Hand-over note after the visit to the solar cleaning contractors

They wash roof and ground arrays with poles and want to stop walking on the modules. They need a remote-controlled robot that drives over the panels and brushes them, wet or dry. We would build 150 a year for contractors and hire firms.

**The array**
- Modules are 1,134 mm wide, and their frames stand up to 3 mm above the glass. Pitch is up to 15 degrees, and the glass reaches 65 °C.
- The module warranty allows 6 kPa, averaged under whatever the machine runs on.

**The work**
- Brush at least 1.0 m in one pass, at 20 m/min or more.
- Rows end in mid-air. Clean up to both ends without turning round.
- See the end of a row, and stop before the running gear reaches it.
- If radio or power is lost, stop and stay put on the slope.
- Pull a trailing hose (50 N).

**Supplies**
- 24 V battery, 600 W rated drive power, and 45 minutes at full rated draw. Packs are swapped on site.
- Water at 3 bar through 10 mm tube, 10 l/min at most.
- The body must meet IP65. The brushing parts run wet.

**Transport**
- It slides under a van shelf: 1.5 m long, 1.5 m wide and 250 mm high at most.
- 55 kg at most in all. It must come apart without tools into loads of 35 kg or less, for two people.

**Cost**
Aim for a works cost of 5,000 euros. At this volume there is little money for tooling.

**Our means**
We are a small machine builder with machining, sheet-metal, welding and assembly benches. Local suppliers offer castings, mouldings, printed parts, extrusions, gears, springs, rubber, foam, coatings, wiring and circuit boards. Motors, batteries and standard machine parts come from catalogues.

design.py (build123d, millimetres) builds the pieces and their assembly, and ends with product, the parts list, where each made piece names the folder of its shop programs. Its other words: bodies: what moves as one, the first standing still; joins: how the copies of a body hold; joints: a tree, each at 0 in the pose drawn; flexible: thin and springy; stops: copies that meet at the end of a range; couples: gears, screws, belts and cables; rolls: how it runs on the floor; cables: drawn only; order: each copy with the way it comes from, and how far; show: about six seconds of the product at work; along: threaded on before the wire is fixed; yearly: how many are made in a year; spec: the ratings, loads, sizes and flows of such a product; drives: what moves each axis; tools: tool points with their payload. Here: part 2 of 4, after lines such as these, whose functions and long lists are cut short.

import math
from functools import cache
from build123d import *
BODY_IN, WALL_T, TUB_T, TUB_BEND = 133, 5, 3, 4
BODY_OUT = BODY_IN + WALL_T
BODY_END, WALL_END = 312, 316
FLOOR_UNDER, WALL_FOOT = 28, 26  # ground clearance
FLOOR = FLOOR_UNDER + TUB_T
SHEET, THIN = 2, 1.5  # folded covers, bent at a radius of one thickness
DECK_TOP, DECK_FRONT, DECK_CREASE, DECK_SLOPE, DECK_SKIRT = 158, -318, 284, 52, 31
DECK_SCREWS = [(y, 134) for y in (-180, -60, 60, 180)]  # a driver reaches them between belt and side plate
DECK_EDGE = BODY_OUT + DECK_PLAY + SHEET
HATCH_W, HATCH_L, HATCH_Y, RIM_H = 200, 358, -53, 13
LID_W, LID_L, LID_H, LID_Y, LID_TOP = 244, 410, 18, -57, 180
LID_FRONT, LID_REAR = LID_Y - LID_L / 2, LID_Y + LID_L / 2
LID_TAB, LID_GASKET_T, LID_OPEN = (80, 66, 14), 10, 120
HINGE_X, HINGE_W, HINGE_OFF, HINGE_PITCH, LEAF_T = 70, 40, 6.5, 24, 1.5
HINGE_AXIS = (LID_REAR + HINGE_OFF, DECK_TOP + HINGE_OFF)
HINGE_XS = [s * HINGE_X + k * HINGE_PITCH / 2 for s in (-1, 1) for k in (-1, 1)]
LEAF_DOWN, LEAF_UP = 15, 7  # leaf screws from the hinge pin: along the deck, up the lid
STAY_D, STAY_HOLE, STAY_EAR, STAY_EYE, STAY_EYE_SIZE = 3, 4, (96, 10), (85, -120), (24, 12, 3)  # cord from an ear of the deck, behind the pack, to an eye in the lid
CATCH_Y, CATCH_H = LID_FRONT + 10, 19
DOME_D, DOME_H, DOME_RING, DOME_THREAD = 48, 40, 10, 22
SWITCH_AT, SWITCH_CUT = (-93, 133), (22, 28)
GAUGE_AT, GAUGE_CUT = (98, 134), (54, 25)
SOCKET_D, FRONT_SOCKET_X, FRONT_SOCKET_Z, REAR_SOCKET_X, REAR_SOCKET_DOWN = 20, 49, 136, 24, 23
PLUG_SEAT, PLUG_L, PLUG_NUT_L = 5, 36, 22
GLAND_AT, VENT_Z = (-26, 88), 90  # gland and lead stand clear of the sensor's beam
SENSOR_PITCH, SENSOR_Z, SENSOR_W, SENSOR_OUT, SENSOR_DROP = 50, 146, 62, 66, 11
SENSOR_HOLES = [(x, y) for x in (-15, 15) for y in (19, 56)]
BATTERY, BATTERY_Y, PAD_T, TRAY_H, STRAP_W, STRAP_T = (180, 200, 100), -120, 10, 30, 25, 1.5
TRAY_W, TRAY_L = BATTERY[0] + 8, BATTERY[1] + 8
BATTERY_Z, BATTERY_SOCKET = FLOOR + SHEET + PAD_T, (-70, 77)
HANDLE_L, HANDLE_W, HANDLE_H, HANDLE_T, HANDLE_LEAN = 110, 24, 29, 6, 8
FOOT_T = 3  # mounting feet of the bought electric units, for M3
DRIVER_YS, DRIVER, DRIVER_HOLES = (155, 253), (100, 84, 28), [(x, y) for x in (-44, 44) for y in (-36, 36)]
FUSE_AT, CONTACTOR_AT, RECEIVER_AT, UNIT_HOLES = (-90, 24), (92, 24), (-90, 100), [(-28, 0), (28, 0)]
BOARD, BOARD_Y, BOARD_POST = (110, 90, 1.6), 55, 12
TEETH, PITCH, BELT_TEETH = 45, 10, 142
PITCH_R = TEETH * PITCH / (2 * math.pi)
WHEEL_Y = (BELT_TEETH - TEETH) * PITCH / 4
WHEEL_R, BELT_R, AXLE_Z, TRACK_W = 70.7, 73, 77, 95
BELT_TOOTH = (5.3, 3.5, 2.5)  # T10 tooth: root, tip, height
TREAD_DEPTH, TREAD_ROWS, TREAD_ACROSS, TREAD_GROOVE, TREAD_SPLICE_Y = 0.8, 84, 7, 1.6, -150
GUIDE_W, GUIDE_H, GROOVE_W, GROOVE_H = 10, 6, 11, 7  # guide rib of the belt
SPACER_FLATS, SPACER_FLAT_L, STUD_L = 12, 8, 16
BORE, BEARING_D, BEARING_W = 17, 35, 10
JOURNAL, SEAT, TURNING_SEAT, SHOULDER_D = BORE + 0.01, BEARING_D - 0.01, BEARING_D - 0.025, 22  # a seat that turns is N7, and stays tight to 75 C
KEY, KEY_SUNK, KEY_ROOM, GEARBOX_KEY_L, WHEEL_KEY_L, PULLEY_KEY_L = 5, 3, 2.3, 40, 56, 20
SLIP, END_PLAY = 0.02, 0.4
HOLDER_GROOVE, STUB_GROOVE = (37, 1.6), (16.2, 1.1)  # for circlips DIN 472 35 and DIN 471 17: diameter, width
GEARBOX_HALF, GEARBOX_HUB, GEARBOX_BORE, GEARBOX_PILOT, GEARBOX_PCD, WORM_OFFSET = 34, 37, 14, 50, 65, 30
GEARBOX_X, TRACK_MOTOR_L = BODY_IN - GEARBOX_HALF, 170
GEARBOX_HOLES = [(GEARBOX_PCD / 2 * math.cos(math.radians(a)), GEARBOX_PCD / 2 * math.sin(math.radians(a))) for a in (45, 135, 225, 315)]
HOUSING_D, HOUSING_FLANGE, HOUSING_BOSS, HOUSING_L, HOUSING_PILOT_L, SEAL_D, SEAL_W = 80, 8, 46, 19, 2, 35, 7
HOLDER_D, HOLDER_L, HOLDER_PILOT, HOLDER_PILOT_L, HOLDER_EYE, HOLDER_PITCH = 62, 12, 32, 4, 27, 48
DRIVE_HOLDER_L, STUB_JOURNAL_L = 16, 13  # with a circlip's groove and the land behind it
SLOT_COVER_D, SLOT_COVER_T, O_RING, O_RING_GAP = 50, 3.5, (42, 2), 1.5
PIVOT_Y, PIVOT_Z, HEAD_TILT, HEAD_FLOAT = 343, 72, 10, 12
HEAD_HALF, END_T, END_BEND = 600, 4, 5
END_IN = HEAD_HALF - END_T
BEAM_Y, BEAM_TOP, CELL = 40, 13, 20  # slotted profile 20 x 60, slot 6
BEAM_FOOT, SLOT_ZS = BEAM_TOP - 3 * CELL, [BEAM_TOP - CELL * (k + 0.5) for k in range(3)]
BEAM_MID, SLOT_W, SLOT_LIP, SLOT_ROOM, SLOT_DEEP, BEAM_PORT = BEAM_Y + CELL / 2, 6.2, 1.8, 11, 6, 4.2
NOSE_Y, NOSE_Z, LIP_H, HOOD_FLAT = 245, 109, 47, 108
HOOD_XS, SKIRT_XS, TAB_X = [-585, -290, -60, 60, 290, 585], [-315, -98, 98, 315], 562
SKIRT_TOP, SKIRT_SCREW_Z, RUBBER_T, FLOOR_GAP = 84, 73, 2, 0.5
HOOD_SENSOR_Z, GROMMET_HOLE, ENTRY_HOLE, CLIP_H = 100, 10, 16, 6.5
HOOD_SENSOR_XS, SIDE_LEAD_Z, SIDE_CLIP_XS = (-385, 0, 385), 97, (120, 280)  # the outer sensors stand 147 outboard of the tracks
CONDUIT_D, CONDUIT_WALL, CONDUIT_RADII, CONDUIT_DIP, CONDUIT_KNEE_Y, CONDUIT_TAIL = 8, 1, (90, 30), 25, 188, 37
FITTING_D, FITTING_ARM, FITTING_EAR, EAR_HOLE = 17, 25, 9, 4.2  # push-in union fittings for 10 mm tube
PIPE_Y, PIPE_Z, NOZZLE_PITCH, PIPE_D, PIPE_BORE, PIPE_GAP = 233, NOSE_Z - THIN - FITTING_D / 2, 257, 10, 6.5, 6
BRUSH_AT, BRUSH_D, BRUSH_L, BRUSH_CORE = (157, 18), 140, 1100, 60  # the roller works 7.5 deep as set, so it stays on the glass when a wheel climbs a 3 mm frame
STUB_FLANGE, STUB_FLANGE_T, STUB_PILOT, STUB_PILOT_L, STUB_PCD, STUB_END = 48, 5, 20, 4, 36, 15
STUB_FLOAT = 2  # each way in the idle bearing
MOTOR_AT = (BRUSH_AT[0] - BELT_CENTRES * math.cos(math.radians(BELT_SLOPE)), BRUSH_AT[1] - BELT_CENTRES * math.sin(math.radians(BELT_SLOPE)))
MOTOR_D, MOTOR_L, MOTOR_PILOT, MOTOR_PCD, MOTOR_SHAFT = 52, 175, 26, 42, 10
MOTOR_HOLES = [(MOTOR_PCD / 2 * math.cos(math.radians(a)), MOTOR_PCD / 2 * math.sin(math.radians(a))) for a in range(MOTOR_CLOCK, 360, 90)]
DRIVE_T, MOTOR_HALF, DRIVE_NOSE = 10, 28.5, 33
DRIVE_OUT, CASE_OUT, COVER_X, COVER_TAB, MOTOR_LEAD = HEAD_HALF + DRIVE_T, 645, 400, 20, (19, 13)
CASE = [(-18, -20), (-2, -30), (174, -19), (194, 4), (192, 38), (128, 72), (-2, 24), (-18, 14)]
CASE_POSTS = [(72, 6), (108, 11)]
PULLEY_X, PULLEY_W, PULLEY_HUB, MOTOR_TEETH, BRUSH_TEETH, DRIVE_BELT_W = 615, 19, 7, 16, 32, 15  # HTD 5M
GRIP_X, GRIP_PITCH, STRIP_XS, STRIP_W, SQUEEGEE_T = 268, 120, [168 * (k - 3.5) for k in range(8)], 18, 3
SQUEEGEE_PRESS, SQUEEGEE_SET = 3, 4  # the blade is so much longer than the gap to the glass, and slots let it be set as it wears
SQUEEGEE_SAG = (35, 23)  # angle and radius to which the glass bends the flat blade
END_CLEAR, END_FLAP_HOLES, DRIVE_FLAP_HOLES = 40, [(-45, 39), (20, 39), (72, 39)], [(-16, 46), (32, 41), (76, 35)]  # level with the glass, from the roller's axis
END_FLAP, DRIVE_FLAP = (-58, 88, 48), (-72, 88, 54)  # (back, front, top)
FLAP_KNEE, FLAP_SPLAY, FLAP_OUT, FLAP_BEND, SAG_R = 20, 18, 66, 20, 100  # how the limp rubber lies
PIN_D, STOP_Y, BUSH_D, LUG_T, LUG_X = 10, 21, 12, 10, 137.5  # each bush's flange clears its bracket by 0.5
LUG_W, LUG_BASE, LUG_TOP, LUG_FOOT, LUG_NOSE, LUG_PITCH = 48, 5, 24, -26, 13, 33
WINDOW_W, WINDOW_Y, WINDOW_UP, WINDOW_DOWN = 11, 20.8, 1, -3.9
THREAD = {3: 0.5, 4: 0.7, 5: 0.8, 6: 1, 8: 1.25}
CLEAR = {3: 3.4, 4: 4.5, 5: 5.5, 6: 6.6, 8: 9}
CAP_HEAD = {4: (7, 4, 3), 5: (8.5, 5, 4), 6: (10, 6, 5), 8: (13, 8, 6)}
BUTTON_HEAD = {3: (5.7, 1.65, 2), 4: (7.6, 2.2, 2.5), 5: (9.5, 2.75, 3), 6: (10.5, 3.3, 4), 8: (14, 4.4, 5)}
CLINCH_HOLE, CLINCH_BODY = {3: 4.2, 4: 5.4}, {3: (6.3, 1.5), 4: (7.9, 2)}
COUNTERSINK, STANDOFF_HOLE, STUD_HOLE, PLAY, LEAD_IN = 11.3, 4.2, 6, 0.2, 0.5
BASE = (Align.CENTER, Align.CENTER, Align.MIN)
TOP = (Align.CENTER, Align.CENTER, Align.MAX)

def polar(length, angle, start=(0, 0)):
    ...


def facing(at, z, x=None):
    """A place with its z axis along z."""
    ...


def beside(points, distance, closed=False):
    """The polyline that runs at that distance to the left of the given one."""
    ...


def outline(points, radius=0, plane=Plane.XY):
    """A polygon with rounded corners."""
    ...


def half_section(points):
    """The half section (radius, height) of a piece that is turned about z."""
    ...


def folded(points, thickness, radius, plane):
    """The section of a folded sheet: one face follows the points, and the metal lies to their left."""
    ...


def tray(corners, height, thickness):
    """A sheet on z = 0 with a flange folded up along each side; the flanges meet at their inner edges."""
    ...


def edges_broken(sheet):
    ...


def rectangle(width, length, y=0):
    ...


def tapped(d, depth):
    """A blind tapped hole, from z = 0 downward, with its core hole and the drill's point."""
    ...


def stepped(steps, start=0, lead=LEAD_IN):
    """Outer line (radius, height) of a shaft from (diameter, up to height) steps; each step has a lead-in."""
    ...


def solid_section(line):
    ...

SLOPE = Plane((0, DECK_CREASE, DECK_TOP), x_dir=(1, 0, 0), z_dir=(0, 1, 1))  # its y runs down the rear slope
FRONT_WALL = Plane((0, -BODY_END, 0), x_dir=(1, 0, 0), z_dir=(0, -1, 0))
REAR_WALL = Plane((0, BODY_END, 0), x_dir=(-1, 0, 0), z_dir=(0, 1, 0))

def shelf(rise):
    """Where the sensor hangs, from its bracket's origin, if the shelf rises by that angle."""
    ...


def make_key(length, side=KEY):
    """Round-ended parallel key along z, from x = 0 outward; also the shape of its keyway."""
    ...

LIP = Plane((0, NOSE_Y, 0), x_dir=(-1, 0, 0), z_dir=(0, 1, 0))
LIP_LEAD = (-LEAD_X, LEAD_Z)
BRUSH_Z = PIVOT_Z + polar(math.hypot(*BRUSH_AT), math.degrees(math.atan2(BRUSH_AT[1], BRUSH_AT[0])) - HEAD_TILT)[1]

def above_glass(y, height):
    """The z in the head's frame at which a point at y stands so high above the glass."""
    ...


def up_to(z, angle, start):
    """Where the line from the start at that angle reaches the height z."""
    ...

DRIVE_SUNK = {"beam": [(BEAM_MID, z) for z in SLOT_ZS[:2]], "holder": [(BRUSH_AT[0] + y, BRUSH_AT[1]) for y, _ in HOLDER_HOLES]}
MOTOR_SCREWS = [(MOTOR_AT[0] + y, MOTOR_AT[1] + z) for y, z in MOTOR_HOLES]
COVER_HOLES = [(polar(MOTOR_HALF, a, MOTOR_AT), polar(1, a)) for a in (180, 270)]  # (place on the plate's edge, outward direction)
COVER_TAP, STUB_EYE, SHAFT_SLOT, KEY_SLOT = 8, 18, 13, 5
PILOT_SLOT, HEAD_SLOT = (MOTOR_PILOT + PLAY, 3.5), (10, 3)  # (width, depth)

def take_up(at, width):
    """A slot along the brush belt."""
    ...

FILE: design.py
@cache
def make_drive_plate():
    """Lies on x = outward, y = up in the head's frame; the motor slides in slots to tension the belt, and its four screws clamp it."""
    (my, mz), (by, bz), h, n = MOTOR_AT, BRUSH_AT, MOTOR_HALF, DRIVE_NOSE
    with BuildPart() as plate:
        with BuildSketch() as sketch:
            with BuildLine():
                Polyline((by, bz + n), (by - 30, bz + n), (BEAM_Y + CELL, mz + h), (my - h, mz + h), (my - h, mz - h), (BEAM_Y + CELL, mz - h), (by - 30, bz - n), (by, bz - n))
                ThreePointArc((by, bz - n), (by + n, bz), (by, bz + n))
            make_face()
            fillet(sketch.vertices().filter_by(lambda v: v.X < by - 1), 8)
            add([take_up(MOTOR_AT, SHAFT_SLOT), *[take_up(at, CLEAR[5]) for at in MOTOR_SCREWS]], mode=Mode.SUBTRACT)
            with Locations(BRUSH_AT):
                Circle(STUB_EYE / 2, mode=Mode.SUBTRACT)
            with Locations(*CASE_POSTS):
                Circle(4 / 2, mode=Mode.SUBTRACT)
        extrude(amount=DRIVE_T)
        extrude(take_up(MOTOR_AT, PILOT_SLOT[0]), PILOT_SLOT[1], mode=Mode.SUBTRACT)
        with BuildSketch(Plane.XY.offset(DRIVE_T)):
            add([take_up(at, HEAD_SLOT[0]) for at in MOTOR_SCREWS])
        extrude(amount=-HEAD_SLOT[1], mode=Mode.SUBTRACT)
        with Locations(*[(*p, DRIVE_T) for group in DRIVE_SUNK.values() for p in group]):
            CounterSinkHole(CLEAR[5] / 2, COUNTERSINK / 2, counter_sink_angle=90)
        with Locations(*[facing((*at, DRIVE_T / 2), (*way, 0)) for at, way in COVER_HOLES]):
            add(tapped(4, COVER_TAP), mode=Mode.SUBTRACT)
    return plate.part


@cache
def make_case_back():
    with BuildPart() as back:
        with BuildSketch():
            add(outline(CASE, 3))
            with Locations(MOTOR_AT, BRUSH_AT):
                Circle(STUB_EYE / 2, mode=Mode.SUBTRACT)
            add([take_up(at, KEY_SLOT) for at in MOTOR_SCREWS], mode=Mode.SUBTRACT)
            with Locations(*CASE_POSTS):
                Circle(CLEAR[4] / 2, mode=Mode.SUBTRACT)
        extrude(amount=THIN)
    return back.part


CASE_H = CASE_OUT - DRIVE_OUT - THIN


@cache
def make_belt_case():
    """Lies on its outer face."""
    with BuildPart() as case:
        add(tray([(y, -z) for y, z in CASE[::-1]], CASE_H, THIN))
        with Locations(*[(y, -z) for y, z in CASE_POSTS]):
            Hole(CLEAR[4] / 2)
    return case.part


@cache
def motor_cover_as_cut():
    (my, mz), h = MOTOR_AT, MOTOR_HALF + THIN
    with BuildPart() as cover:
        start = COVER_X + 2 * THIN + 0.5
        extrude(folded([(BEAM_Y - 1, mz + h), (my - h, mz + h), (my - h, mz - h), (BEAM_Y - 9, mz - h)], THIN, THIN, Plane.YZ.offset(start)), DRIVE_OUT - start, dir=(1, 0, 0))
        low, high = SLOT_ZS[2] + STRIP_W / 2 + 0.5, mz + h - 2 * THIN - 0.5
        extrude(folded([(COVER_X - COVER_TAB, BEAM_Y - THIN), (COVER_X, BEAM_Y - THIN), (COVER_X, my - h), (start + 1, my - h)], THIN, THIN, Plane.XY.offset(low)), high - low, dir=(0, 0, 1))
        with Locations((HEAD_HALF - 0.5, my, high)):
            Box(2 * DRIVE_T, 4 * h, h, align=(Align.MIN, Align.CENTER, Align.MIN), mode=Mode.SUBTRACT)  # the top ends at the drive plate
        with Locations(*[facing((HEAD_HALF + DRIVE_T / 2, *at), (0, *way)) for at, way in COVER_HOLES]):
            Cylinder(CLEAR[4] / 2, 2 * THIN, mode=Mode.SUBTRACT)
        with Locations(*[facing((COVER_X - COVER_TAB / 2 - 1, BEAM_Y, z), (0, 1, 0)) for z in SLOT_ZS[:2]]):
            Cylinder(CLEAR[5] / 2, 2 * THIN, mode=Mode.SUBTRACT)
        with Locations(facing((COVER_X, *MOTOR_LEAD), (1, 0, 0))):
            Cylinder(GROMMET_HOLE / 2, 2 * THIN, mode=Mode.SUBTRACT)
    return cover.part


@cache
def make_motor_cover():
    return edges_broken(motor_cover_as_cut())


STUB_SEAT = END_IN - HOLDER_L - BRUSH_L / 2
STUB_STEPS = [(STUB_PILOT - 0.03, 0), (STUB_FLANGE, STUB_FLANGE_T)]
STUB_TIP, PULLEY_KEY_X = PULLEY_X + PULLEY_W + PULLEY_HUB - BRUSH_L / 2, PULLEY_X + (PULLEY_W + PULLEY_HUB) / 2
IDLE_STUB_LINE = stepped(STUB_STEPS + [(SHOULDER_D, STUB_SEAT - STUB_FLOAT), (BORE - SLIP, STUB_SEAT + BEARING_W + STUB_FLOAT)], -STUB_PILOT_L)
DRIVE_STUB_LINE = stepped(STUB_STEPS + [(SHOULDER_D, STUB_SEAT), (JOURNAL, STUB_SEAT + STUB_JOURNAL_L), (STUB_END - SLIP, STUB_TIP)], -STUB_PILOT_L)
STUB_HOLES = [polar(STUB_PCD / 2, a) for a in (45, 135, 225, 315)]
STUB_KEY = (STUB_END / 2 - KEY_SUNK, PULLEY_KEY_X - BRUSH_L / 2, PULLEY_KEY_L)


@cache
def make_idle_stub():
    """Bolts to the roller's end with hexagon screws that a spanner reaches from below; it slides in its bearing, which pulls off by hand with the end plate"""
    with BuildPart() as stub:
        revolve(solid_section(IDLE_STUB_LINE), Axis.Z)
        with Locations(*STUB_HOLES):
            Hole(CLEAR[5] / 2)
    return stub.part


@cache
def make_drive_stub():
    """Keyed to the pulley. Its bearing holds the roller endwise, and is pressed on with a tube through the holder's eye; a circlip follows it"""
    with BuildPart() as stub:
        revolve(solid_section(DRIVE_STUB_LINE), Axis.Z)
        with BuildSketch(Plane.XY.offset(STUB_SEAT + BEARING_W)):
            Circle(SHOULDER_D / 2)
            Circle(STUB_GROOVE[0] / 2, mode=Mode.SUBTRACT)
        extrude(amount=STUB_GROOVE[1], mode=Mode.SUBTRACT)
        with Locations(*STUB_HOLES):
            Hole(CLEAR[5] / 2)
        with Locations((STUB_KEY[0], 0, STUB_KEY[1])):
            add(make_key(PULLEY_KEY_L), mode=Mode.SUBTRACT)
    return stub.part


LUG_SECTION = [(s * x, y) for s, side in ((1, 1), (-1, -1)) for x, y in [(LUG_T / 2, -LUG_NOSE), (LUG_T / 2, BEAM_Y - LUG_BASE), (LUG_W / 2, BEAM_Y - LUG_BASE), (LUG_W / 2, BEAM_Y)][::side]]
LUG_CORNERS = [[(-LUG_NOSE, LUG_TOP - 12), (12 - LUG_NOSE, LUG_TOP)], [(-LUG_NOSE, LUG_FOOT + 18), (18 - LUG_NOSE, LUG_FOOT)]]
LUG_BOLTS = [(s * LUG_PITCH / 2, z) for s in (-1, 1) for z in SLOT_ZS[:2]]


@cache
def make_lug():
    """T section on the beam: the pivot's bush, and a window in which the stop pin meets the depth screw."""
    with BuildPart() as lug:
        extrude(outline(LUG_SECTION, plane=Plane.XY.offset(LUG_FOOT)), LUG_TOP - LUG_FOOT)
        with BuildSketch(Plane.YZ):
            for a, b in LUG_CORNERS:
                add(outline([a, b, (a[0], b[1])]))
            Circle(BUSH_D / 2)
            with Locations((WINDOW_Y, (WINDOW_UP + WINDOW_DOWN) / 2)):
                SlotCenterToCenter(WINDOW_UP - WINDOW_DOWN, WINDOW_W, rotation=90)
        extrude(amount=LUG_T, both=True, mode=Mode.SUBTRACT)
        with Locations((0, STOP_Y, LUG_TOP)):
            Cylinder(5 / 2, LUG_TOP, align=TOP, mode=Mode.SUBTRACT)
        with Locations(*[facing((x, BEAM_Y, z), (0, 1, 0)) for x, z in LUG_BOLTS]):
            Cylinder(CLEAR[5] / 2, LUG_BASE, align=TOP, mode=Mode.SUBTRACT)
    return lug.part


@cache
def make_skirt():
    """Flat rubber sheet, drawn as it hangs from the leaning lip: plumb, down to the glass."""
    knee = NOSE_Z - LIP_H - 4
    reach = (knee - above_glass(NOSE_Y, FLOOR_GAP)) * math.cos(math.radians(HEAD_TILT))
    with BuildPart() as skirt:
        extrude(folded([(NOSE_Y, SKIRT_TOP), (NOSE_Y, knee), polar(reach, HEAD_TILT - 90, (NOSE_Y, knee))], RUBBER_T, SAG_R, Plane.YZ), END_IN, both=True)
        with BuildSketch(LIP):
            with Locations(*[(x, SKIRT_SCREW_Z) for x in (-TAB_X, *SKIRT_XS, TAB_X)]):
                Circle(CLEAR[4] / 2)
            with Locations((LIP_LEAD[0], SKIRT_TOP)):
                SlotCenterToCenter(2 * (SKIRT_TOP - LIP_LEAD[1]), GROMMET_HOLE + 5, rotation=90)  # notch for the sensor lead's grommet
        extrude(amount=RUBBER_T, mode=Mode.SUBTRACT)
    return skirt.part


@cache
def make_end_flap():
    """Flat rubber that is a little longer than the drop, drawn as the glass splays it; level with the glass."""
    (back, front, top), knee = END_FLAP, (HEAD_HALF, FLAP_KNEE)
    with BuildPart() as flap:
        extrude(folded([(HEAD_HALF, top), knee, up_to(FLOOR_GAP - BRUSH_Z, FLAP_SPLAY - 90, knee)], RUBBER_T, SAG_R, Plane.XZ.offset(-back)), front - back, dir=(0, 1, 0))
        with Locations(*[facing((HEAD_HALF, *p), (1, 0, 0)) for p in END_FLAP_HOLES]):
            Cylinder(CLEAR[4] / 2, 2 * RUBBER_T, mode=Mode.SUBTRACT)
        mirror(about=Plane.YZ, mode=Mode.REPLACE)
    return flap.part


@cache
def make_drive_flap():
    """Flat rubber that is notched round the drive plate and longer than the drop, drawn as the glass bends it outward; level with the glass."""
    (back, front, top), foot = DRIVE_FLAP, FLOOR_GAP - BRUSH_Z
    notch = DRIVE_NOSE + 1.5
    with BuildPart() as flap:
        extrude(folded([(HEAD_HALF, top), (HEAD_HALF, foot), (HEAD_HALF + FLAP_OUT, foot)], RUBBER_T, FLAP_BEND, Plane.XZ.offset(-back)), front - back, dir=(0, 1, 0))
        with BuildSketch(Plane.YZ.offset(HEAD_HALF)):
            Circle(notch)
            add(outline([(0, -notch), polar(notch, 90 - HEAD_TILT), (-28, 40), (-28, top), (back, top), (back, -notch)]))
            with Locations(*DRIVE_FLAP_HOLES):
                Circle(CLEAR[4] / 2)
        extrude(amount=RUBBER_T, mode=Mode.SUBTRACT)
    return flap.part


@cache
def make_squeegee():
    """Flat silicone strip of 40 Shore A. Free, it hangs straight from the beam, 10 degrees off plumb and 3 mm past the glass, so it flips
    and trails in either direction of travel, and presses with 12 to 25 N a metre. It is drawn as the glass bends it."""
    face, (angle, radius) = BEAM_Y, SQUEEGEE_SAG
    top, clamped, free_foot = SLOT_ZS[2] + STRIP_W / 2, BEAM_FOOT + 0.5, above_glass(face, -SQUEEGEE_PRESS)
    reach, arc = (radius + SQUEEGEE_T) * math.tan(math.radians(angle / 2)), (radius + SQUEEGEE_T / 2) * math.radians(angle)
    knee = (face, clamped - reach)
    with BuildPart() as blade:
        extrude(folded([polar(reach + clamped - free_foot - arc, 270 - angle, knee), knee, (face, top)], SQUEEGEE_T, radius, Plane.YZ), END_IN, both=True)
        with BuildSketch(Plane.XZ.offset(-face)):
            with Locations(*[(x, SLOT_ZS[2]) for x in STRIP_XS]):
                SlotCenterToCenter(SQUEEGEE_SET, CLEAR[5], rotation=90)
        extrude(amount=SQUEEGEE_T, mode=Mode.SUBTRACT)
    return blade.part


@cache
def squeegee_strip_as_cut():
    with BuildPart() as strip:
        with BuildSketch():
            RectangleRounded(2 * END_IN, STRIP_W, 2)
            with Locations(*[(x, 0) for x in STRIP_XS]):
                Circle(CLEAR[5] / 2, mode=Mode.SUBTRACT)
        extrude(amount=SHEET)
    return strip.part


@cache
def make_squeegee_strip():
    return edges_broken(squeegee_strip_as_cut())


PIPE_L = NOZZLE_PITCH - 2 * PIPE_GAP


@cache
def make_spray_tube():
    """Polyurethane tube 10 x 6.5 for push-in fittings"""
    with BuildPart() as tube:
        Cylinder(PIPE_D / 2, PIPE_L)
        Hole(PIPE_BORE / 2)
    return tube.part


# ---------------------------------------------------------------- bought: fasteners and bearings
def shank(d, length, top=0):
    return [(0, -length), (d / 2 - 0.6 * THREAD[d], -length), (d / 2, 0.6 * THREAD[d] - length), (d / 2, top)]


def hexagon(across, z=0):
    with BuildSketch(Plane.XY.offset(z)) as sketch:
        RegularPolygon(across / 2, 6, major_radius=False)
    return sketch.sketch


@cache
def make_cap_screw(d, length):
    head, high, key = CAP_HEAD[d]
    with BuildPart() as screw:
        revolve(half_section(shank(d, length) + [(head / 2, 0), (head / 2, 0.9 * high), (head / 2 - 0.09 * high, high), (0, high)]), Axis.Z)
        extrude(hexagon(key, high), -0.55 * high, mode=Mode.SUBTRACT)
    return screw.part


@cache
def make_button_screw(d, length):
    head, high, key = BUTTON_HEAD[d]
    with BuildPart() as screw:
        with BuildSketch(Plane.XZ):
            with BuildLine():
                Polyline((0.62 * key, high), (0, high), *shank(d, length), (head / 2, 0), (head / 2, 0.15 * high))
                RadiusArc((head / 2, 0.15 * high), (0.62 * key, high), -0.55 * head)
            make_face()
        revolve(axis=Axis.Z)
        extrude(hexagon(key, high), -0.6 * high, mode=Mode.SUBTRACT)
    return screw.part


@cache
def make_sunk_screw(length):
    with BuildPart() as screw:
        revolve(half_section(shank(5, length, -3.1) + [(5.6, 0), (0, 0)]), Axis.Z)
        extrude(hexagon(3), -2.2, mode=Mode.SUBTRACT)
    return screw.part


@cache
def make_hex_screw(length):
    with BuildPart() as screw:
        revolve(half_section(shank(5, length) + [(0, 0)]), Axis.Z)
        extrude(hexagon(8), 3.5)
    return screw.part


@cache
def make_set_screw():
    with BuildPart() as screw:
        revolve(half_section(shank(4, 5) + [(0, 0)]), Axis.Z)
        extrude(hexagon(2), -2, mode=Mode.SUBTRACT)
    return screw.part


@cache
def make_nut(d, across, high):
    with BuildPart() as nut:
        extrude(hexagon(across), high)
        Hole(d / 2)
    return nut.part


@cache
def make_ring(bore, outside, high):
    with BuildPart() as ring:
        Cylinder(outside / 2, high, align=BASE)
        Hole(bore / 2)
    return ring.part


RACE_D, BALL_D = 23, 4.8


def ball_track(d):
    with BuildPart() as track:
        with Locations((0, 0, BEARING_W / 2)):
            Torus((BORE + BEARING_D) / 4, d / 2)
    return track.part


@cache
def make_bearing():
    """Outer ring, seals and balls; the balls are drawn as one ring"""
    with BuildPart() as bearing:
        add(make_ring(RACE_D + PLAY, BEARING_D, BEARING_W))
        add(ball_track(BALL_D))
    return bearing.part


@cache
def make_inner_ring():
    with BuildPart() as ring:
        add(make_ring(BORE, RACE_D - PLAY, BEARING_W))
        add(ball_track(BALL_D + PLAY / 2), mode=Mode.SUBTRACT)
    return ring.part


@cache
def make_circlip(groove, sizes):
    """As it sits in its groove; the band is drawn at one width"""
    r, (thick, band, ear, eye), ends = groove[0] / 2, sizes, (-25, 25)
    with BuildPart() as clip:
        with BuildSketch():
            Circle(max(r, r + band))
            Circle(min(r, r + band), mode=Mode.SUBTRACT)
            Polygon((0, 0), *[polar(2 * r, a) for a in ends], align=None, mode=Mode.SUBTRACT)
            with Locations(*[polar(r + ear / 2, a) for a in ends]):
                Circle((abs(ear) - PLAY) / 2)
                Circle(eye / 2, mode=Mode.SUBTRACT)
        extrude(amount=thick)
    return clip.part


@cache
def make_clinch_nut(d):
    hole, (body, high) = CLINCH_HOLE[d], CLINCH_BODY[d]
    with BuildPart() as nut:
        revolve(half_section([(d / 2, -0.9), (hole / 2, -0.9), (hole / 2, 0), (body / 2, 0), (body / 2, high), (d / 2, high)]), Axis.Z)
    return nut.part


@cache
def make_stud():
    """Self-clinching, with its head flush in the wall at z = 0."""
    with BuildPart() as stud:
        Cylinder(STUD_HOLE / 2, STUD_L, align=BASE)
        chamfer(stud.edges().sort_by(Axis.Z)[-1], 0.6)
    return stud.part


@cache
def make_o_ring():
    with BuildPart() as ring:
        Torus(sum(O_RING) / 2, O_RING[1] / 2)
    return ring.part


@cache
def make_lead_clip():
    """Self-adhesive clip; the lead runs along x."""
    with BuildPart() as clip:
        Box(14, 12, 1, align=BASE)
        with BuildSketch(Plane.YZ):
            Rectangle(4, CLIP_H, align=(Align.CENTER, Align.MIN))
            with Locations((0, CLIP_H)):
                Circle(4.7)
                Circle(3.5, mode=Mode.SUBTRACT)
                Rectangle(1.5, 5, align=(Align.CENTER, Align.MIN), mode=Mode.SUBTRACT)
        extrude(amount=3, both=True)
    return clip.part


@cache
def make_slot_nut():
    """M5 roll-in nut for slot 6, whose spring ball keeps it where it is set; z = 0 is the profile's face, and x runs along the slot."""
    side = [(2.95, -0.4), (2.95, -SLOT_LIP), (5.2, -SLOT_LIP), (5.2, -3.3), (3.2, -5.4)]
    with BuildPart() as nut:
        extrude(outline(side + [(-y, z) for y, z in side[::-1]], plane=Plane.YZ.offset(-5)), 12.5)
        with Locations((5.2, 0, 1.5 - SLOT_DEEP)):
            Sphere(1.5)
        Hole(5 / 2)
    return nut.part


@cache
def make_lip_seal():
    with BuildPart() as seal:
        revolve(half_section([(SEAL_D / 2, 0), (SEAL_D / 2, SEAL_W), (SHOULDER_D / 2 + 0.6, SEAL_W), (SHOULDER_D / 2, 2), (SHOULDER_D / 2 + 1.5, 1), (SHOULDER_D / 2 + 2, 5), (SEAL_D / 2 - 1.5, 5), (SEAL_D / 2 - 1.5, 0)]), Axis.Z)
    return seal.part


PIN_L, PIN_HOLE, PIN_HOLE_AT, CLIP_WIRE = 32, 3.2, 27.5, 2  # clevis pin ISO 2341 B with an R-clip: a head comes off without tools


@cache
def make_clevis_pin():
    with BuildPart() as pin:
        revolve(solid_section([(PIN_D / 2 - 1, -PIN_L), (PIN_D / 2 - 0.02, 2 - PIN_L), (PIN_D / 2 - 0.02, 0), (9, 0), (9, 3), (8, 4)]), Axis.Z)
        with Locations(facing((0, 0, -PIN_HOLE_AT), (1, 0, 0))):
            Hole(PIN_HOLE / 2)
    return pin.part


@cache
def make_pin_clip():
    """The straight leg goes through the pin along x, and the waved one springs over it."""
    hump = (PIN_D / 2 - 0.04 + CLIP_WIRE / 2) * math.sqrt(2)
    line = [(13, 0), (-19, 0), (-19, 8), (-hump - 4, 8), (2 - hump, 2), (0, hump), (hump - 2, 2), (hump + 2, 6)]
    with BuildPart() as clip:
        with BuildLine() as path:
            FilletPolyline(*line, radius=3.5)
        with BuildSketch(Plane.YZ.offset(line[0][0])):
            Circle(CLIP_WIRE / 2)
        sweep(path=path.wire())
    return clip.part


@cache
def make_bush():
    with BuildPart() as bush:
        revolve(half_section([(PIN_D / 2 + 0.03, 1), (8, 1), (9, 0.4), (9, 0), (BUSH_D / 2 + 0.01, 0), (BUSH_D / 2 + 0.01, 2 - LUG_T), (BUSH_D / 2 - LEAD_IN, 1 - LUG_T), (PIN_D / 2 + 0.03, 1 - LUG_T)]), Axis.Z)
    return bush.part


POST_L = CASE_H - THIN


@cache
def make_case_post():
    with BuildPart() as post:
        extrude(hexagon(7), POST_L)
        Cylinder(4 / 2, 8, align=TOP)
        with Locations((0, 0, POST_L)):
            Cylinder(4 / 2, 9, align=TOP, mode=Mode.SUBTRACT)
    return post.part


# ---------------------------------------------------------------- bought: drives
def round_the_track(distance, radius):
    """The place at that distance along the pitch line, from the rear wheel's far side over the top; its x points out of the belt."""
    arc, run = math.pi * PITCH_R, 2 * WHEEL_Y
    half, rest = divmod((distance + arc / 2) % (2 * (arc + run)), arc + run)
    angle = math.degrees(min(rest, arc) / PITCH_R) - 90
    return Rot(0, 0, 180 * half) * Location(polar(radius, angle, (WHEEL_Y - max(rest - arc, 0), 0)), angle)


@cache
def make_track_belt():
    root, tip, high = BELT_TOOTH
    tooth = [(0, -root / 2), (-high, -tip / 2), (-high, tip / 2), (0, root / 2)]
    inside = [tuple((round_the_track(k * PITCH, WHEEL_R + 0.02) * Pos(*p)).position)[:2] for k in range(BELT_TEETH) for p in tooth]
    with BuildPart() as belt:
        with BuildSketch():
            SlotCenterToCenter(2 * WHEEL_Y, 2 * BELT_R)
            Polygon(*inside, align=None, mode=Mode.SUBTRACT)
        extrude(amount=TRACK_W / 2, both=True)
        with BuildSketch():
            SlotCenterToCenter(2 * WHEEL_Y, 2 * WHEEL_R + 1)
            SlotCenterToCenter(2 * WHEEL_Y, 2 * (WHEEL_R - GUIDE_H), mode=Mode.SUBTRACT)
        extrude(amount=GUIDE_W / 2, both=True)
    return belt.part


@cache
def make_track_tread():
    """Soft rubber with a diamond pattern, vulcanised onto the belt in two lengths with butt seams."""
    step, across = BELT_TEETH * PITCH / TREAD_ROWS, (TRACK_W - 1) / TREAD_ACROSS
    long, wide = step / 2 - TREAD_GROOVE * 0.8, across / 2 - TREAD_GROOVE * 0.6
    with BuildPart() as block:
        extrude(outline([(-long, 0), (0, -wide), (long, 0), (0, wide)], plane=Plane.YZ), -2)
    rows = [round_the_track(k * step / 2, AXLE_Z) for k in range(2 * TREAD_ROWS)]
    rows = [row * Pos(-0.35 * (abs(row.position.X) > WHEEL_Y), 0, 0) for row in rows]  # flat blocks stay inside the round ends
    with BuildPart() as tread:
        with BuildSketch():
            SlotCenterToCenter(2 * WHEEL_Y, 2 * (AXLE_Z - TREAD_DEPTH - 0.35))
            SlotCenterToCenter(2 * WHEEL_Y, 2 * BELT_R, mode=Mode.SUBTRACT)
        extrude(amount=TRACK_W / 2, both=True)
        with Locations(*[row * Pos(0, 0, (j - (TREAD_ACROSS - 1 - k % 2) / 2) * across) for k, row in enumerate(rows) for j in range(TREAD_ACROSS - k % 2)]):
            add(block.part)
        with Locations((TREAD_SPLICE_Y, AXLE_Z), (TREAD_SPLICE_Y, -AXLE_Z)):
            Box(TREAD_GROOVE, 2 * TREAD_GROOVE, TRACK_W, mode=Mode.SUBTRACT)
    return tread.part


GEARBOX_TAP, WORM_WHEEL = 14, (44, 14)


@cache
def make_track_gearmotor():
    """Worm gearbox with motor and brake; z is the output axis, and the motor points to -x"""
    with BuildPart() as case:
        extrude(outline([(-40, -40), (40, -40), (40, 57), (-40, 57)], 8), GEARBOX_HALF - 6, both=True)
        Cylinder(39, 2 * GEARBOX_HALF)
        Cylinder(GEARBOX_PILOT / 2, 2 * GEARBOX_HALF + 5)
        with BuildSketch(Plane.YZ.offset(-38)):
            with Locations((WORM_OFFSET, 0)):
                RectangleRounded(59, 59, 9)
        extrude(amount=38 + 36 - TRACK_MOTOR_L)
        with Locations(facing((-TRACK_MOTOR_L, WORM_OFFSET, 0), (1, 0, 0))):
            with Locations((0, 0, 6)):
                Cylinder(27, 31, align=BASE)
            Cylinder(7, 7, align=BASE)
        Hole(25.2 / 2)
        Cylinder(WORM_WHEEL[0] / 2 + 1, WORM_WHEEL[1] + PLAY, mode=Mode.SUBTRACT)
        with Locations(*[facing((x, y, s * GEARBOX_HALF), (0, 0, s)) for s in (-1, 1) for x, y in GEARBOX_HOLES]):
            Cylinder(6 / 2, GEARBOX_TAP, align=TOP, mode=Mode.SUBTRACT)
    return case.part


@cache
def make_track_gearmotor_output():
    with BuildPart() as hub:
        Cylinder(25 / 2, 2 * GEARBOX_HUB - 4)
        Cylinder(WORM_WHEEL[0] / 2, WORM_WHEEL[1])  # without its teeth
        Cylinder(SHOULDER_D / 2, 2 * GEARBOX_HUB)
        Hole(GEARBOX_BORE / 2)
        Box(GEARBOX_BORE / 2 + KEY_ROOM, KEY, 2 * GEARBOX_HUB, align=(Align.MIN, Align.CENTER, Align.CENTER), mode=Mode.SUBTRACT)
    return hub.part


@cache
def make_brush_gearmotor():
    """Planetary gearbox and motor behind the flange at z = 0"""
    r = MOTOR_D / 2
    with BuildPart() as case:
        revolve(solid_section([(r - 2, -MOTOR_L), (r, 2 - MOTOR_L), (r, -62), (r - 2, -62), (r - 2, -58), (r, -58), (r, 0), (MOTOR_PILOT / 2 - 0.02, 0), (MOTOR_PILOT / 2 - 0.02, 3 - LEAD_IN), (MOTOR_PILOT / 2 - LEAD_IN, 3)]), Axis.Z)
        with Locations((0, 0, 3)):
            Cylinder(MOTOR_SHAFT / 2 + 0.05, 28, align=TOP, mode=Mode.SUBTRACT)
        with Locations(*MOTOR_HOLES):
            Cylinder(5 / 2, 12, align=TOP, mode=Mode.SUBTRACT)
    return case.part


PULLEY_KEYS = {MOTOR_SHAFT: (3, 1.4), STUB_END: (KEY, KEY_ROOM)}  # DIN 6885 by bore: key, and its room in the hub


@cache
def make_brush_gearmotor_shaft():
    tip = PULLEY_X + PULLEY_W + PULLEY_HUB - HEAD_HALF
    with BuildPart() as shaft:
        revolve(solid_section(stepped([(MOTOR_SHAFT, tip)], -24.9)), Axis.Z)
        with Locations((MOTOR_SHAFT / 2 - 1.8, 0, PULLEY_KEY_X - HEAD_HALF)):
            add(make_key(PULLEY_KEY_L, PULLEY_KEYS[MOTOR_SHAFT][0]))
    return shaft.part


def pulley_r(teeth):
    """Outside radius of an HTD 5M pulley."""
    return teeth * 5 / (2 * math.pi) - 0.57


@cache
def make_pulley(teeth, bore):
    r, (key, room) = pulley_r(teeth), PULLEY_KEYS[bore]
    with BuildPart() as pulley:
        with BuildSketch():
            Circle(r)
            with PolarLocations(r, teeth):
                SlotOverall(4.2, 3, mode=Mode.SUBTRACT)
        extrude(amount=PULLEY_W)
        with Locations((0, 0, 0.75), (0, 0, PULLEY_W - 0.75)):
            Cylinder(r + 2.5, 1.5)
        Cylinder(bore / 2 + 5, PULLEY_W + PULLEY_HUB, align=BASE)
        Hole(bore / 2)
        Box(bore / 2 + room, key, PULLEY_W + PULLEY_HUB, align=(Align.MIN, Align.CENTER, Align.MIN), mode=Mode.SUBTRACT)
        with Locations(facing((0, 0, PULLEY_W + PULLEY_HUB / 2), (0, 1, 0))):
            Cylinder(4 / 2, bore, align=BASE, mode=Mode.SUBTRACT)
    return pulley.part


def round_pulleys(off):
    """The outline that wraps both pulleys at that distance."""
    small, large = pulley_r(MOTOR_TEETH) + off, pulley_r(BRUSH_TEETH) + off
    way = math.degrees(math.atan2(BRUSH_AT[1] - MOTOR_AT[1], BRUSH_AT[0] - MOTOR_AT[0]))
    wrap = 90 + math.degrees(math.asin((large - small) / math.dist(BRUSH_AT, MOTOR_AT)))
    with BuildSketch() as sketch:
        with BuildLine():
            ThreePointArc(*[polar(large, way + a, BRUSH_AT) for a in (-wrap, 0, wrap)])
            ThreePointArc(*[polar(small, way + a, MOTOR_AT) for a in (wrap, 180, -wrap)])
            for a in (-wrap, wrap):
                Line(polar(large, way + a, BRUSH_AT), polar(small, way + a, MOTOR_AT))
        make_face()
    return sketch.sketch


@cache
def make_brush_belt():
    """Drawn without its teeth"""
    with BuildPart() as belt:
        extrude(round_pulleys(1.7), DRIVE_BELT_W / 2, both=True)
        extrude(round_pulleys(0), DRIVE_BELT_W, both=True, mode=Mode.SUBTRACT)
    return belt.part


@cache
def make_brush():
    """Twelve rows of nylon tufts, set in staggered lengths along a spiral, on a tube with tapped end plugs"""
    lengths, tip = 11, min(BRUSH_D / 2, BRUSH_Z)  # all tufts are drawn as short as the glass bends the lowest
    with BuildPart() as brush:
        Cylinder(BRUSH_CORE / 2, BRUSH_L)
        with BuildSketch(*[Plane(Location((0, 0, BRUSH_L * (k / lengths - 0.5) + 0.5), (0, 0, 10 * k))) for k in range(lengths)]):
            with PolarLocations(0, 12):
                Polygon((BRUSH_CORE / 2 - 2, -2.5), polar(tip, -6), (tip, 0), polar(tip, 6), (BRUSH_CORE / 2 - 2, 2.5), align=None)
        extrude(amount=BRUSH_L / lengths - 1)
        Cylinder(BRUSH_CORE / 2 - 7, BRUSH_L - 40, mode=Mode.SUBTRACT)
        Hole(STUB_PILOT / 2)
        with Locations(*[facing((x, y, s * BRUSH_L / 2), (0, 0, s)) for s in (-1, 1) for x, y in STUB_HOLES]):
            Cylinder(5 / 2, 14, align=TOP, mode=Mode.SUBTRACT)
    return brush.part


# ---------------------------------------------------------------- bought: fittings of the head
GRIP_FOOT = 7


@cache
def make_grip():
    half = GRIP_PITCH / 2
    with BuildPart() as grip:
        with BuildSketch(Plane.XZ) as side:
            Polygon((-half - 10, 0), (half + 10, 0), (half + 9, 20), (half - 4, 40), (4 - half, 40), (-half - 9, 20), align=None)
            Polygon((10 - half, 0), (half - 10, 0), (half - 16, 29), (16 - half, 29), align=None, mode=Mode.SUBTRACT)
            fillet(side.vertices().filter_by(lambda v: v.Y > 1), 9)
        extrude(amount=10, both=True)
        fillet(grip.edges().filter_by(lambda e: abs(e.center().Y) > 9.9 and e.center().Z > 1), 2.5)
        with Locations((-half, 0, 40), (half, 0, 40)):
            CounterBoreHole(CLEAR[5] / 2, 5.5, 40 - GRIP_FOOT)
    return grip.part


COLLET_L, NOZZLE_L = 5, 12


@cache
def make_fitting(*ports):
    """Push-in union with its ports at these angles about y, from +z toward +x. Elbow and tee have a mounting hole between each two"""
    arms = [Rot(0, a, 0) for a in ports]
    ears = arms[:-1] if len(arms) < 4 else []
    with BuildPart() as fitting:
        Box(FITTING_D, FITTING_D, FITTING_D)
        with Locations(*arms):
            Cylinder(FITTING_D / 2 - 0.1, FITTING_ARM, align=BASE)
        for ear in ears:
            with BuildSketch(Plane(ear * Location(Plane.XZ))):
                RectangleRounded(1.5 * FITTING_EAR, 1.5 * FITTING_EAR, FITTING_EAR / 2, align=Align.MIN)
            extrude(amount=FITTING_D / 2, both=True)
            with Locations(ear * facing((FITTING_EAR, 0, FITTING_EAR), (0, 1, 0))):
                Hole(EAR_HOLE / 2)
        with Locations(*arms):
            Cylinder(PIPE_BORE / 2, FITTING_ARM, align=BASE, mode=Mode.SUBTRACT)
            with Locations((0, 0, PIPE_GAP)):
                Cylinder(PIPE_D / 2 - 0.02, FITTING_ARM, align=BASE, mode=Mode.SUBTRACT)
        Box(PIPE_BORE + 0.5, PIPE_BORE + 0.5, PIPE_BORE + 0.5, mode=Mode.SUBTRACT)
    return fitting.part


@cache
def make_inlet_cross():
    """The hose above, a tube to each side, and the middle nozzle below. The hood's roof lies between its body and a clip."""
    with BuildPart() as cross:
        add(make_fitting(0, 90, 180, 270))
        with Locations((0, 0, FITTING_ARM)):
            Cylinder(6.5, COLLET_L, align=TOP, mode=Mode.SUBTRACT)
    return cross.part


@cache
def make_inlet_clip():
    with BuildPart() as clip:
        with BuildSketch():
            Circle(FITTING_D / 2 + 2)
            Rectangle(8, FITTING_D / 2 + 5, align=(Align.CENTER, Align.MAX))
            Circle(FITTING_D / 2 - 0.12, mode=Mode.SUBTRACT)
        extrude(amount=6)
    return clip.part


@cache
def make_nozzle():
    """Its stem plugs into a fitting's port, whose mouth is z = 0; the fan passes between roller and skirt"""
    stem = FITTING_ARM - PIPE_GAP
    with BuildPart() as nozzle:
        revolve(solid_section(stepped([(PIPE_D, stem)], -NOZZLE_L)), Axis.Z)
        extrude(hexagon(12, -3), -5)
        with Locations((0, 0, stem)):
            Cylinder(PIPE_BORE / 2, stem + NOZZLE_L - 3, align=TOP, mode=Mode.SUBTRACT)
        Hole(0.6)
        with Locations((0, 0, -NOZZLE_L)):
            Box(2 * PIPE_D, 1.4, 3, mode=Mode.SUBTRACT)
    return nozzle.part


@cache
def make_inlet_collar():
    with BuildPart() as collar:
        revolve(half_section([(PIPE_D / 2 + 0.1, -COLLET_L), (6.5, -COLLET_L), (6.5, 1), (8.4, 1), (8.4, 2.2), (7.6, 3), (PIPE_D / 2 + 0.1, 3)]), Axis.Z)
    return collar.part

@cache
def make_grommet(hole):
    r = hole / 2
    with BuildPart() as grommet:
        revolve(half_section([(r - 1.4, 2), (r + 1, 2), (r + 2, 0), (r, 0), (r, -THIN), (r + 0.7, -THIN), (r - 0.2, -THIN - 2), (r - 1.4, -THIN - 2)]), Axis.Z)
    return grommet.part


@cache
def make_conduit_bush():
    """Keeps the lead off the conduit's edge"""
    r, flange = CONDUIT_D / 2 - CONDUIT_WALL + 0.02, CONDUIT_D / 2 - PLAY
    with BuildPart() as bush:
        revolve(half_section([(2.3, -5), (r - 0.3, -5), (r, -4), (r, 0), (flange, 0), (flange, 1), (r, 1), (2.3, 0)]), Axis.Z)
    return bush.part


SENSOR_H, SENSOR_FROM, SENSOR_TO, SENSOR_EYE = 20, 12, 63, 26


@cache
def make_edge_sensor():
    """Hangs under its bracket. The beam of its one transducer is at most 36 across on the glass, clear of wall, blade and skirt"""
    with BuildPart() as sensor:
        extrude(outline(rectangle(42, SENSOR_TO - SENSOR_FROM, (SENSOR_FROM + SENSOR_TO) / 2), 5, Plane.XY.offset(-SENSOR_DROP)), -SENSOR_H)
        with Locations((0, SENSOR_EYE, -SENSOR_DROP - SENSOR_H)):
            Cylinder(8, 3, align=TOP)
        with Locations(*[(x, y, -SENSOR_DROP) for x, y in SENSOR_HOLES]):
            Cylinder(3 / 2, 8, align=TOP, mode=Mode.SUBTRACT)
    return sensor.part


# ---------------------------------------------------------------- bought: fittings and electrics of the body
@cache
def make_socket():
    with BuildPart() as socket:
        revolve(solid_section([(SOCKET_D / 2, -16), (SOCKET_D / 2, 1), (13.5, 1), (13.5, PLUG_SEAT), (9.5, PLUG_SEAT), (9.5, 11), (10, 11), (9.5, 13), (9.5, 16), (9, 17)]), Axis.Z)
    return socket.part


BUTTON_STEM = facing((0, 13, 17), (0, -1, 0))


@cache
def make_plug():
    with BuildPart() as plug:
        revolve(half_section([(9.6, 0), (13, 0), (14, 1), (14, PLUG_L - 6), (12, PLUG_L), (0, PLUG_L), (0, 12), (9.6, 12), (9.6, 8.2), (10.1, 8.2), (10.1, 6), (9.6, 6)]), Axis.Z)
        with Locations((0, 14, 14)):
            Box(14, 2, 20, mode=Mode.SUBTRACT)
        with Locations(BUTTON_STEM):
            Cylinder(2, 4, align=BASE, mode=Mode.SUBTRACT)
    return plug.part


@cache
def make_plug_button():
    with BuildPart() as button:
        extrude(outline(rectangle(9, 14, 13), 3, Plane.XZ.offset(-13)), -3.5)
        with Locations(BUTTON_STEM):
            Cylinder(2.02, 3.5, align=BASE)
    return button.part


@cache
def make_plug_nut():
    with BuildPart() as nut:
        revolve(solid_section([(11, PLUG_L), (11, PLUG_L + 13), (9.5, PLUG_L + 19), (6, PLUG_L + PLUG_NUT_L)]), Axis.Z)
        with Locations((0, 0, PLUG_L + 7)):
            with PolarLocations(11.6, 8):
                Cylinder(1.6, 10, mode=Mode.SUBTRACT)
    return nut.part


@cache
def make_dust_cap():
    """Its eye lies under the socket's flange; the cap hangs on a tether."""
    with BuildPart() as cap:
        with BuildSketch():
            Circle(13)
            Rectangle(4, 48, align=(Align.CENTER, Align.MAX))
            Circle(SOCKET_D / 2, mode=Mode.SUBTRACT)
        extrude(amount=1)
        with Locations((0, -50)):
            Cylinder(13, 10, align=BASE)
            with Locations((0, 0, 2)):
                Cylinder(10, 8, align=BASE, mode=Mode.SUBTRACT)
                Cylinder(7.5, 6, align=BASE)
                Cylinder(6, 6, align=BASE, mode=Mode.SUBTRACT)
    return cap.part


def snap_in(cut, face, depth):
    """A panel unit: bezel on z = 0, body through the cut-out, and a barb behind the wall on each side."""
    with BuildPart() as unit:
        extrude(outline(rectangle(*face), 2), 3)
        Box(*cut, depth, align=TOP)
        barb = cut[0] / 2 + 0.5
        extrude(outline([(-barb, -TUB_T), (barb, -TUB_T), (barb - 1, -TUB_T - 8), (1 - barb, -TUB_T - 8)], plane=Plane.XZ), 5, both=True)
    return unit.part


SWITCH_DEEP, GAUGE_DEEP = 26, 20


@cache
def make_switch():
    with BuildPart() as switch:
        add(snap_in(SWITCH_CUT, (26, 33), SWITCH_DEEP))
    return switch.part


@cache
def make_switch_rocker():
    with BuildPart() as rocker:
        extrude(outline([(-12, 3), (12, 3), (12, 4.5), (0, 5.5), (-12, 9)], plane=Plane.YZ), 9, both=True)
    return rocker.part


@cache
def make_gauge():
    with BuildPart() as gauge:
        add(snap_in(GAUGE_CUT, (60, 31), GAUGE_DEEP))
        with Locations((0, 4, 3)):
            Box(44, 15, 1, align=TOP, mode=Mode.SUBTRACT)
        with Locations(*[(x, -9, 3) for x in (-9, 0, 9)]):
            Cylinder(2.5, 1, align=BASE)
    return gauge.part


@cache
def make_gauge_window():
    with BuildPart() as window:
        with Locations((0, 4, 2)):
            Box(44, 15, 0.8, align=BASE)
    return window.part


@cache
def make_gland():
    with BuildPart() as gland:
        revolve(solid_section([(6, -8), (6, 5.5), (8.4, 5.5), (8.4, 16), (6, 22)]), Axis.Z)
        extrude(hexagon(15), 3.5)
        Hole(5.5 / 2)
    return gland.part


@cache
def make_vent():
    with BuildPart() as vent:
        extrude(hexagon(16), 3)
        revolve(solid_section([(6, -10), (6, 3), (7.5, 3), (7.5, 6), (6, 7)]), Axis.Z)
    return vent.part


DOME_STEM = 14


@cache
def make_dome_base():
    with BuildPart() as base:
        Cylinder(DOME_D / 2, DOME_RING, align=BASE)
        Cylinder(DOME_THREAD / 2, DOME_STEM, align=TOP)
    return base.part


@cache
def make_dome():
    with BuildPart() as dome:
        with Locations((0, 0, DOME_RING)):
            Cylinder(DOME_D / 2 - 0.5, DOME_H - DOME_RING, align=BASE)
        fillet(dome.edges().group_by(Axis.Z)[-1], DOME_D / 2 - 1.5)
    return dome.part


KNUCKLE = 4


@cache
def make_hinge_fixed():
    """Leaf on the deck with the two outer knuckles, the pin and the stop; x is the pin's axis."""
    with BuildPart() as leaf:
        with BuildSketch(Plane.YZ):
            Circle(KNUCKLE)
            Polygon((-2, -HINGE_OFF), (LEAF_DOWN + 6, -HINGE_OFF), (LEAF_DOWN + 6, LEAF_T - HINGE_OFF), (2, LEAF_T - HINGE_OFF), (2, 0), (-2, 0), align=None)
        extrude(amount=HINGE_W / 2, both=True)
        Box(HINGE_W / 2 + 0.2, 2 * KNUCKLE + 1, 2 * (HINGE_OFF - LEAF_T), mode=Mode.SUBTRACT)
        Cylinder(1.5, HINGE_W, rotation=(0, 90, 0))
        stop = [polar(up, 90 - LID_OPEN, polar(HINGE_OFF - LEAF_T, 180 - LID_OPEN)) for up in (6, 10)]
        extrude(outline([*stop, (stop[1][0], -HINGE_OFF), (stop[0][0], -HINGE_OFF)], plane=Plane.YZ), HINGE_W / 8, both=True)
        with Locations((-HINGE_PITCH / 2, LEAF_DOWN), (HINGE_PITCH / 2, LEAF_DOWN)):
            Hole(CLEAR[3] / 2)
    return leaf.part


@cache
def make_hinge_moving():
    with BuildPart() as leaf:
        with BuildSketch(Plane.YZ):
            Circle(KNUCKLE)
            Polygon((-HINGE_OFF, 0), (0, 0), (0, 2), (-HINGE_OFF, 2), align=None)
            Circle(1.55, mode=Mode.SUBTRACT)
        extrude(amount=HINGE_W / 4, both=True)
        with Locations((0, -HINGE_OFF, 0)):
            Box(HINGE_W, LEAF_T, LEAF_UP + 4, align=(Align.CENTER, Align.MIN, Align.MIN))
        with Locations(*[facing((s * HINGE_PITCH / 2, -HINGE_OFF, LEAF_UP), (0, 1, 0)) for s in (-1, 1)]):
            Cylinder(CLEAR[3] / 2, 2 * LEAF_T, mode=Mode.SUBTRACT)
    return leaf.part


@cache
def make_catch():
    with BuildPart() as catch:
        extrude(outline(rectangle(40, 14), 1), CATCH_H)
        with Locations((-HINGE_PITCH / 2, 0), (HINGE_PITCH / 2, 0)):
            Cylinder(3 / 2, 8, align=BASE, mode=Mode.SUBTRACT)
    return catch.part


@cache
def make_strike():
    with BuildPart() as strike:
        extrude(outline(rectangle(36, 11), 1), LID_TOP - SHEET - DECK_TOP - CATCH_H)
    return strike.part


@cache
def make_battery():
    """Lifts out by its carrying handle, under which the strap passes."""
    foot, top = (HANDLE_L / 2, BATTERY[2] - HANDLE_T), (HANDLE_L / 2 - HANDLE_LEAN, BATTERY[2] + HANDLE_H)
    with BuildPart() as battery:
        Box(*BATTERY, align=BASE)
        fillet(battery.edges().filter_by(Axis.Z), 8)
        extrude(folded([foot, top, (-top[0], top[1]), (-foot[0], foot[1])], HANDLE_T, HANDLE_T, Plane.YZ), HANDLE_W / 2, both=True)
        with Locations((BATTERY_SOCKET[0], BATTERY[1] / 2, BATTERY_SOCKET[1])):
            Box(22, 22, 11, align=(Align.CENTER, Align.MIN, Align.CENTER))  # XT90 socket and plug
    return battery.part


@cache
def make_strap():
    low, high = BATTERY_Z - STRAP_T, BATTERY_Z + BATTERY[2] + STRAP_T
    line = [(-TRAY_W / 2 - STRAP_T, low), (TRAY_W / 2 + STRAP_T, low), (TRAY_W / 2 + STRAP_T, FLOOR + TRAY_H + 2), (BATTERY[0] / 2 + STRAP_T, high), (-BATTERY[0] / 2 - STRAP_T, high), (-TRAY_W / 2 - STRAP_T, FLOOR + TRAY_H + 2)]
    with BuildPart() as strap:
        extrude(outline(line, plane=Plane.XZ), STRAP_W / 2, both=True)
        extrude(outline(beside(line, STRAP_T, closed=True), plane=Plane.XZ), STRAP_W, both=True, mode=Mode.SUBTRACT)
    return strap.part


TERMINAL_Y, TERMINAL_H = 22, 36


@cache
def make_driver():
    """Two channels in one case, with a row of plug terminals along each long side."""
    with BuildPart() as driver:
        extrude(outline(rectangle(*DRIVER[:2]), 3), FOOT_T)
        extrude(outline(rectangle(DRIVER[0] - 22, DRIVER[1] - 4), 2), DRIVER[2])
        with Locations((0, -TERMINAL_Y), (0, TERMINAL_Y)):
            Box(72, 12, TERMINAL_H, align=BASE)
        with Locations(*DRIVER_HOLES):
            Hole(CLEAR[3] / 2)
    return driver.part


def footed(size, studs=()):
    """An electric unit on a foot with two screw holes, with terminal studs on top."""
    with BuildPart() as unit:
        extrude(outline(rectangle(2 * UNIT_HOLES[1][0] + 12, 16), 5), FOOT_T)
        extrude(outline(rectangle(*size[:2]), 3), size[2])
        for x in studs:
            extrude(Pos(x, 0) * hexagon(8, size[2]), 4)
        with Locations(*UNIT_HOLES):
            Hole(CLEAR[3] / 2)
    return unit.part


FUSE, CONTACTOR, RECEIVER, STUD_X = (46, 24, 18), (44, 40, 42), (44, 30, 14), 15


@cache
def make_fuse_holder():
    return footed(FUSE, (-STUD_X, 0, STUD_X))


@cache
def make_contactor():
    return footed(CONTACTOR, (-STUD_X, STUD_X))


@cache
def make_receiver():
    return footed(RECEIVER)


# ---------------------------------------------------------------- where each copy stands, and on which body
PLACES = {}
SIDES = {"left": -1, "right": 1}
ENDS = {"front": Rot(0, 0, 180), "rear": Pos(0, 0, 0)}
HEADS = {end: turn * Location((0, PIVOT_Y, PIVOT_Z), (-HEAD_TILT, 0, 0)) for end, turn in ENDS.items()}
UP, DOWN, RIGHT, LEFT, OUT, IN = (0, 0, 1), (0, 0, -1), (1, 0, 0), (-1, 0, 0), (0, 1, 0), (0, -1, 0)


def stand(name, *at, on="frame"):
    PLACES.setdefault(name, []).extend((on, place) for place in at)


def on_tracks(name, x, spots, on=None, way=1, turn=Pos(0, 0, 0)):
    """On both sides at x from the middle, at each (y, height above the axles); z points outward, or inward with way = -1."""
    for side, s in SIDES.items():
        stand(name, *[facing((s * x, y, AXLE_Z + z), (s * way, 0, 0)) * turn for y, z in spots], on=f"{side} {on}" if on else "frame")


def on_ends(name, *at):
    for turn in ENDS.values():
        stand(name, *[turn * place for place in at])


def on_heads(name, *at, on="head"):
    for end, head in HEADS.items():
        stand(name, *[head * place for place in at], on=f"{end} {on}")


def places(name):
    return [place for _, place in PLACES[name]]


def around(centre, spots):
    return [(centre[0] + y, centre[1] + z) for y, z in spots]


# Body
LID = Location((0, LID_Y, LID_TOP), (0, 180, 0))
FRONT_SOCKETS = [Location(FRONT_WALL) * Pos(s * FRONT_SOCKET_X, FRONT_SOCKET_Z) for s in (-1, 1)]
REAR_SOCKETS = [Location(SLOPE) * Pos(s * REAR_SOCKET_X, REAR_SOCKET_DOWN) * Rot(0, 0, 180) for s in (1, -1)]
SOCKETS = FRONT_SOCKETS + REAR_SOCKETS  # at each end the motor's, then the sensor's
BODY_SENSOR, HOOD_SENSORS = Location((0, -BODY_END, SENSOR_Z), (0, 0, 180)), [Pos(x, NOSE_Y, HOOD_SENSOR_Z) for x in HOOD_SENSOR_XS]
GLAND, VENT = Location(FRONT_WALL) * Pos(*GLAND_AT), Location(REAR_WALL) * Pos(0, VENT_Z)
STAY_ON_LID, LID_LEAD_X = Pos(*STAY_EYE, LID_TOP - SHEET - STAY_EYE_SIZE[1] / 2), 7
FLIP = Rot(180, 0, 0)
for name in ("Tub", "Deck", "Deck gasket"):
    stand(name, Pos(0, 0, 0))
stand("Side wall", facing((-BODY_OUT, 0, 0), RIGHT), facing((BODY_IN, 0, 0), RIGHT))
stand("Hatch rim", *[Location((0, HATCH_Y, DECK_TOP), (0, 0, a)) for a in (0, 180)])
on_tracks("Deck screw", DECK_EDGE, [(y, z - AXLE_Z) for y, z in DECK_SCREWS])
stand("Lid", LID, on="lid")
stand("Lid tab", Pos(0, LID_FRONT, LID_TOP - 2 * SHEET - 0.5), on="lid")
stand("Stay eye", STAY_ON_LID * facing((-STAY_EYE_SIZE[2] / 2, 0, 0), RIGHT), on="lid")
stand("Lid clip", *[Location((s * LID_LEAD_X, 60, LID_TOP - SHEET), (180, 0, 90)) for s in (-1, 1)], on="lid")
stand("Lid gasket", Pos(0, HATCH_Y, LID_TOP - SHEET - LID_GASKET_T), on="lid")
stand("Hinge leaf", *[Pos(s * HINGE_X, *HINGE_AXIS) for s in (-1, 1)])
stand("Hinge flap", *places("Hinge leaf"), on="lid")
stand("Leaf screw", *[Pos(x, HINGE_AXIS[0] + LEAF_DOWN, DECK_TOP + LEAF_T) for x in HINGE_XS])
stand("Lid screw", *[facing((x, LID_REAR + LEAF_T, HINGE_AXIS[1] + LEAF_UP), OUT) for x in HINGE_XS], on="lid")
stand("Deck nut", *[facing((x, HINGE_AXIS[0] + LEAF_DOWN, DECK_TOP - SHEET), DOWN) for x in HINGE_XS])
stand("Lid nut", *[facing((x, LID_REAR - SHEET, HINGE_AXIS[1] + LEAF_UP), IN) for x in HINGE_XS], on="lid")
stand("Catch", *[Pos(s * HINGE_X, CATCH_Y, DECK_TOP) for s in (-1, 1)])
stand("Catch screw", *[facing((x, CATCH_Y, DECK_TOP - SHEET), DOWN) for x in HINGE_XS])
stand("Strike", *[at * Pos(0, 0, CATCH_H) for at in places("Catch")], on="lid")
for name in ("Dome", "Dome base"):
    stand(name, Pos(0, LID_Y, LID_TOP), on="lid")
stand("Dome nut", LID * Pos(0, 0, SHEET), on="lid")
for name, at in (("Switch", SWITCH_AT), ("Switch rocker", SWITCH_AT), ("Gauge", GAUGE_AT), ("Gauge window", GAUGE_AT)):
    stand(name, Location(FRONT_WALL) * Pos(*at))
stand("Socket", *SOCKETS[::2])
stand("Sensor socket", *SOCKETS[1::2])
stand("Dust cap", *SOCKETS)
stand("Socket nut", *[at * FLIP * Pos(0, 0, TUB_T) for at in FRONT_SOCKETS], *[at * FLIP * Pos(0, 0, SHEET) for at in REAR_SOCKETS])
for plug, socket in (("Plug", "Socket"), ("Sensor plug", "Sensor socket")):
    for name in (plug, plug + " button", plug + " nut"):
        stand(name, *[at * Pos(0, 0, PLUG_SEAT) for at in places(socket)])
stand("Gland", GLAND)
stand("Vent", VENT)
stand("Gland nut", *[at * FLIP * Pos(0, 0, TUB_T) for at in (GLAND, VENT)])
stand("Sensor bracket", BODY_SENSOR)
on_heads("Hood bracket", *HOOD_SENSORS)
for name, spots in (("Edge sensor", [Pos(0, 0, 0)]), ("Sensor screw", [Pos(x, y, SHEET - SENSOR_DROP) for x, y in SENSOR_HOLES])):
    stand(name, *[BODY_SENSOR * at for at in spots])
    on_heads(name, *[hood * shelf(HEAD_TILT) * at for hood in HOOD_SENSORS for at in spots])
SENSOR_BOLTS = [facing((s * SENSOR_PITCH / 2, SHEET, 0), OUT) for s in (-1, 1)]
stand("Wall bracket screw", *[BODY_SENSOR * at for at in SENSOR_BOLTS])
stand("Wall bracket nut", *[BODY_SENSOR * at * FLIP * Pos(0, 0, SHEET + TUB_T) for at in SENSOR_BOLTS])
on_heads("Hood bracket screw", *[hood * at for hood in HOOD_SENSORS for at in SENSOR_BOLTS])

# Electrics
BOARD_Z = FLOOR_UNDER + BOARD_POST
stand("Battery tray", Pos(0, BATTERY_Y, FLOOR))
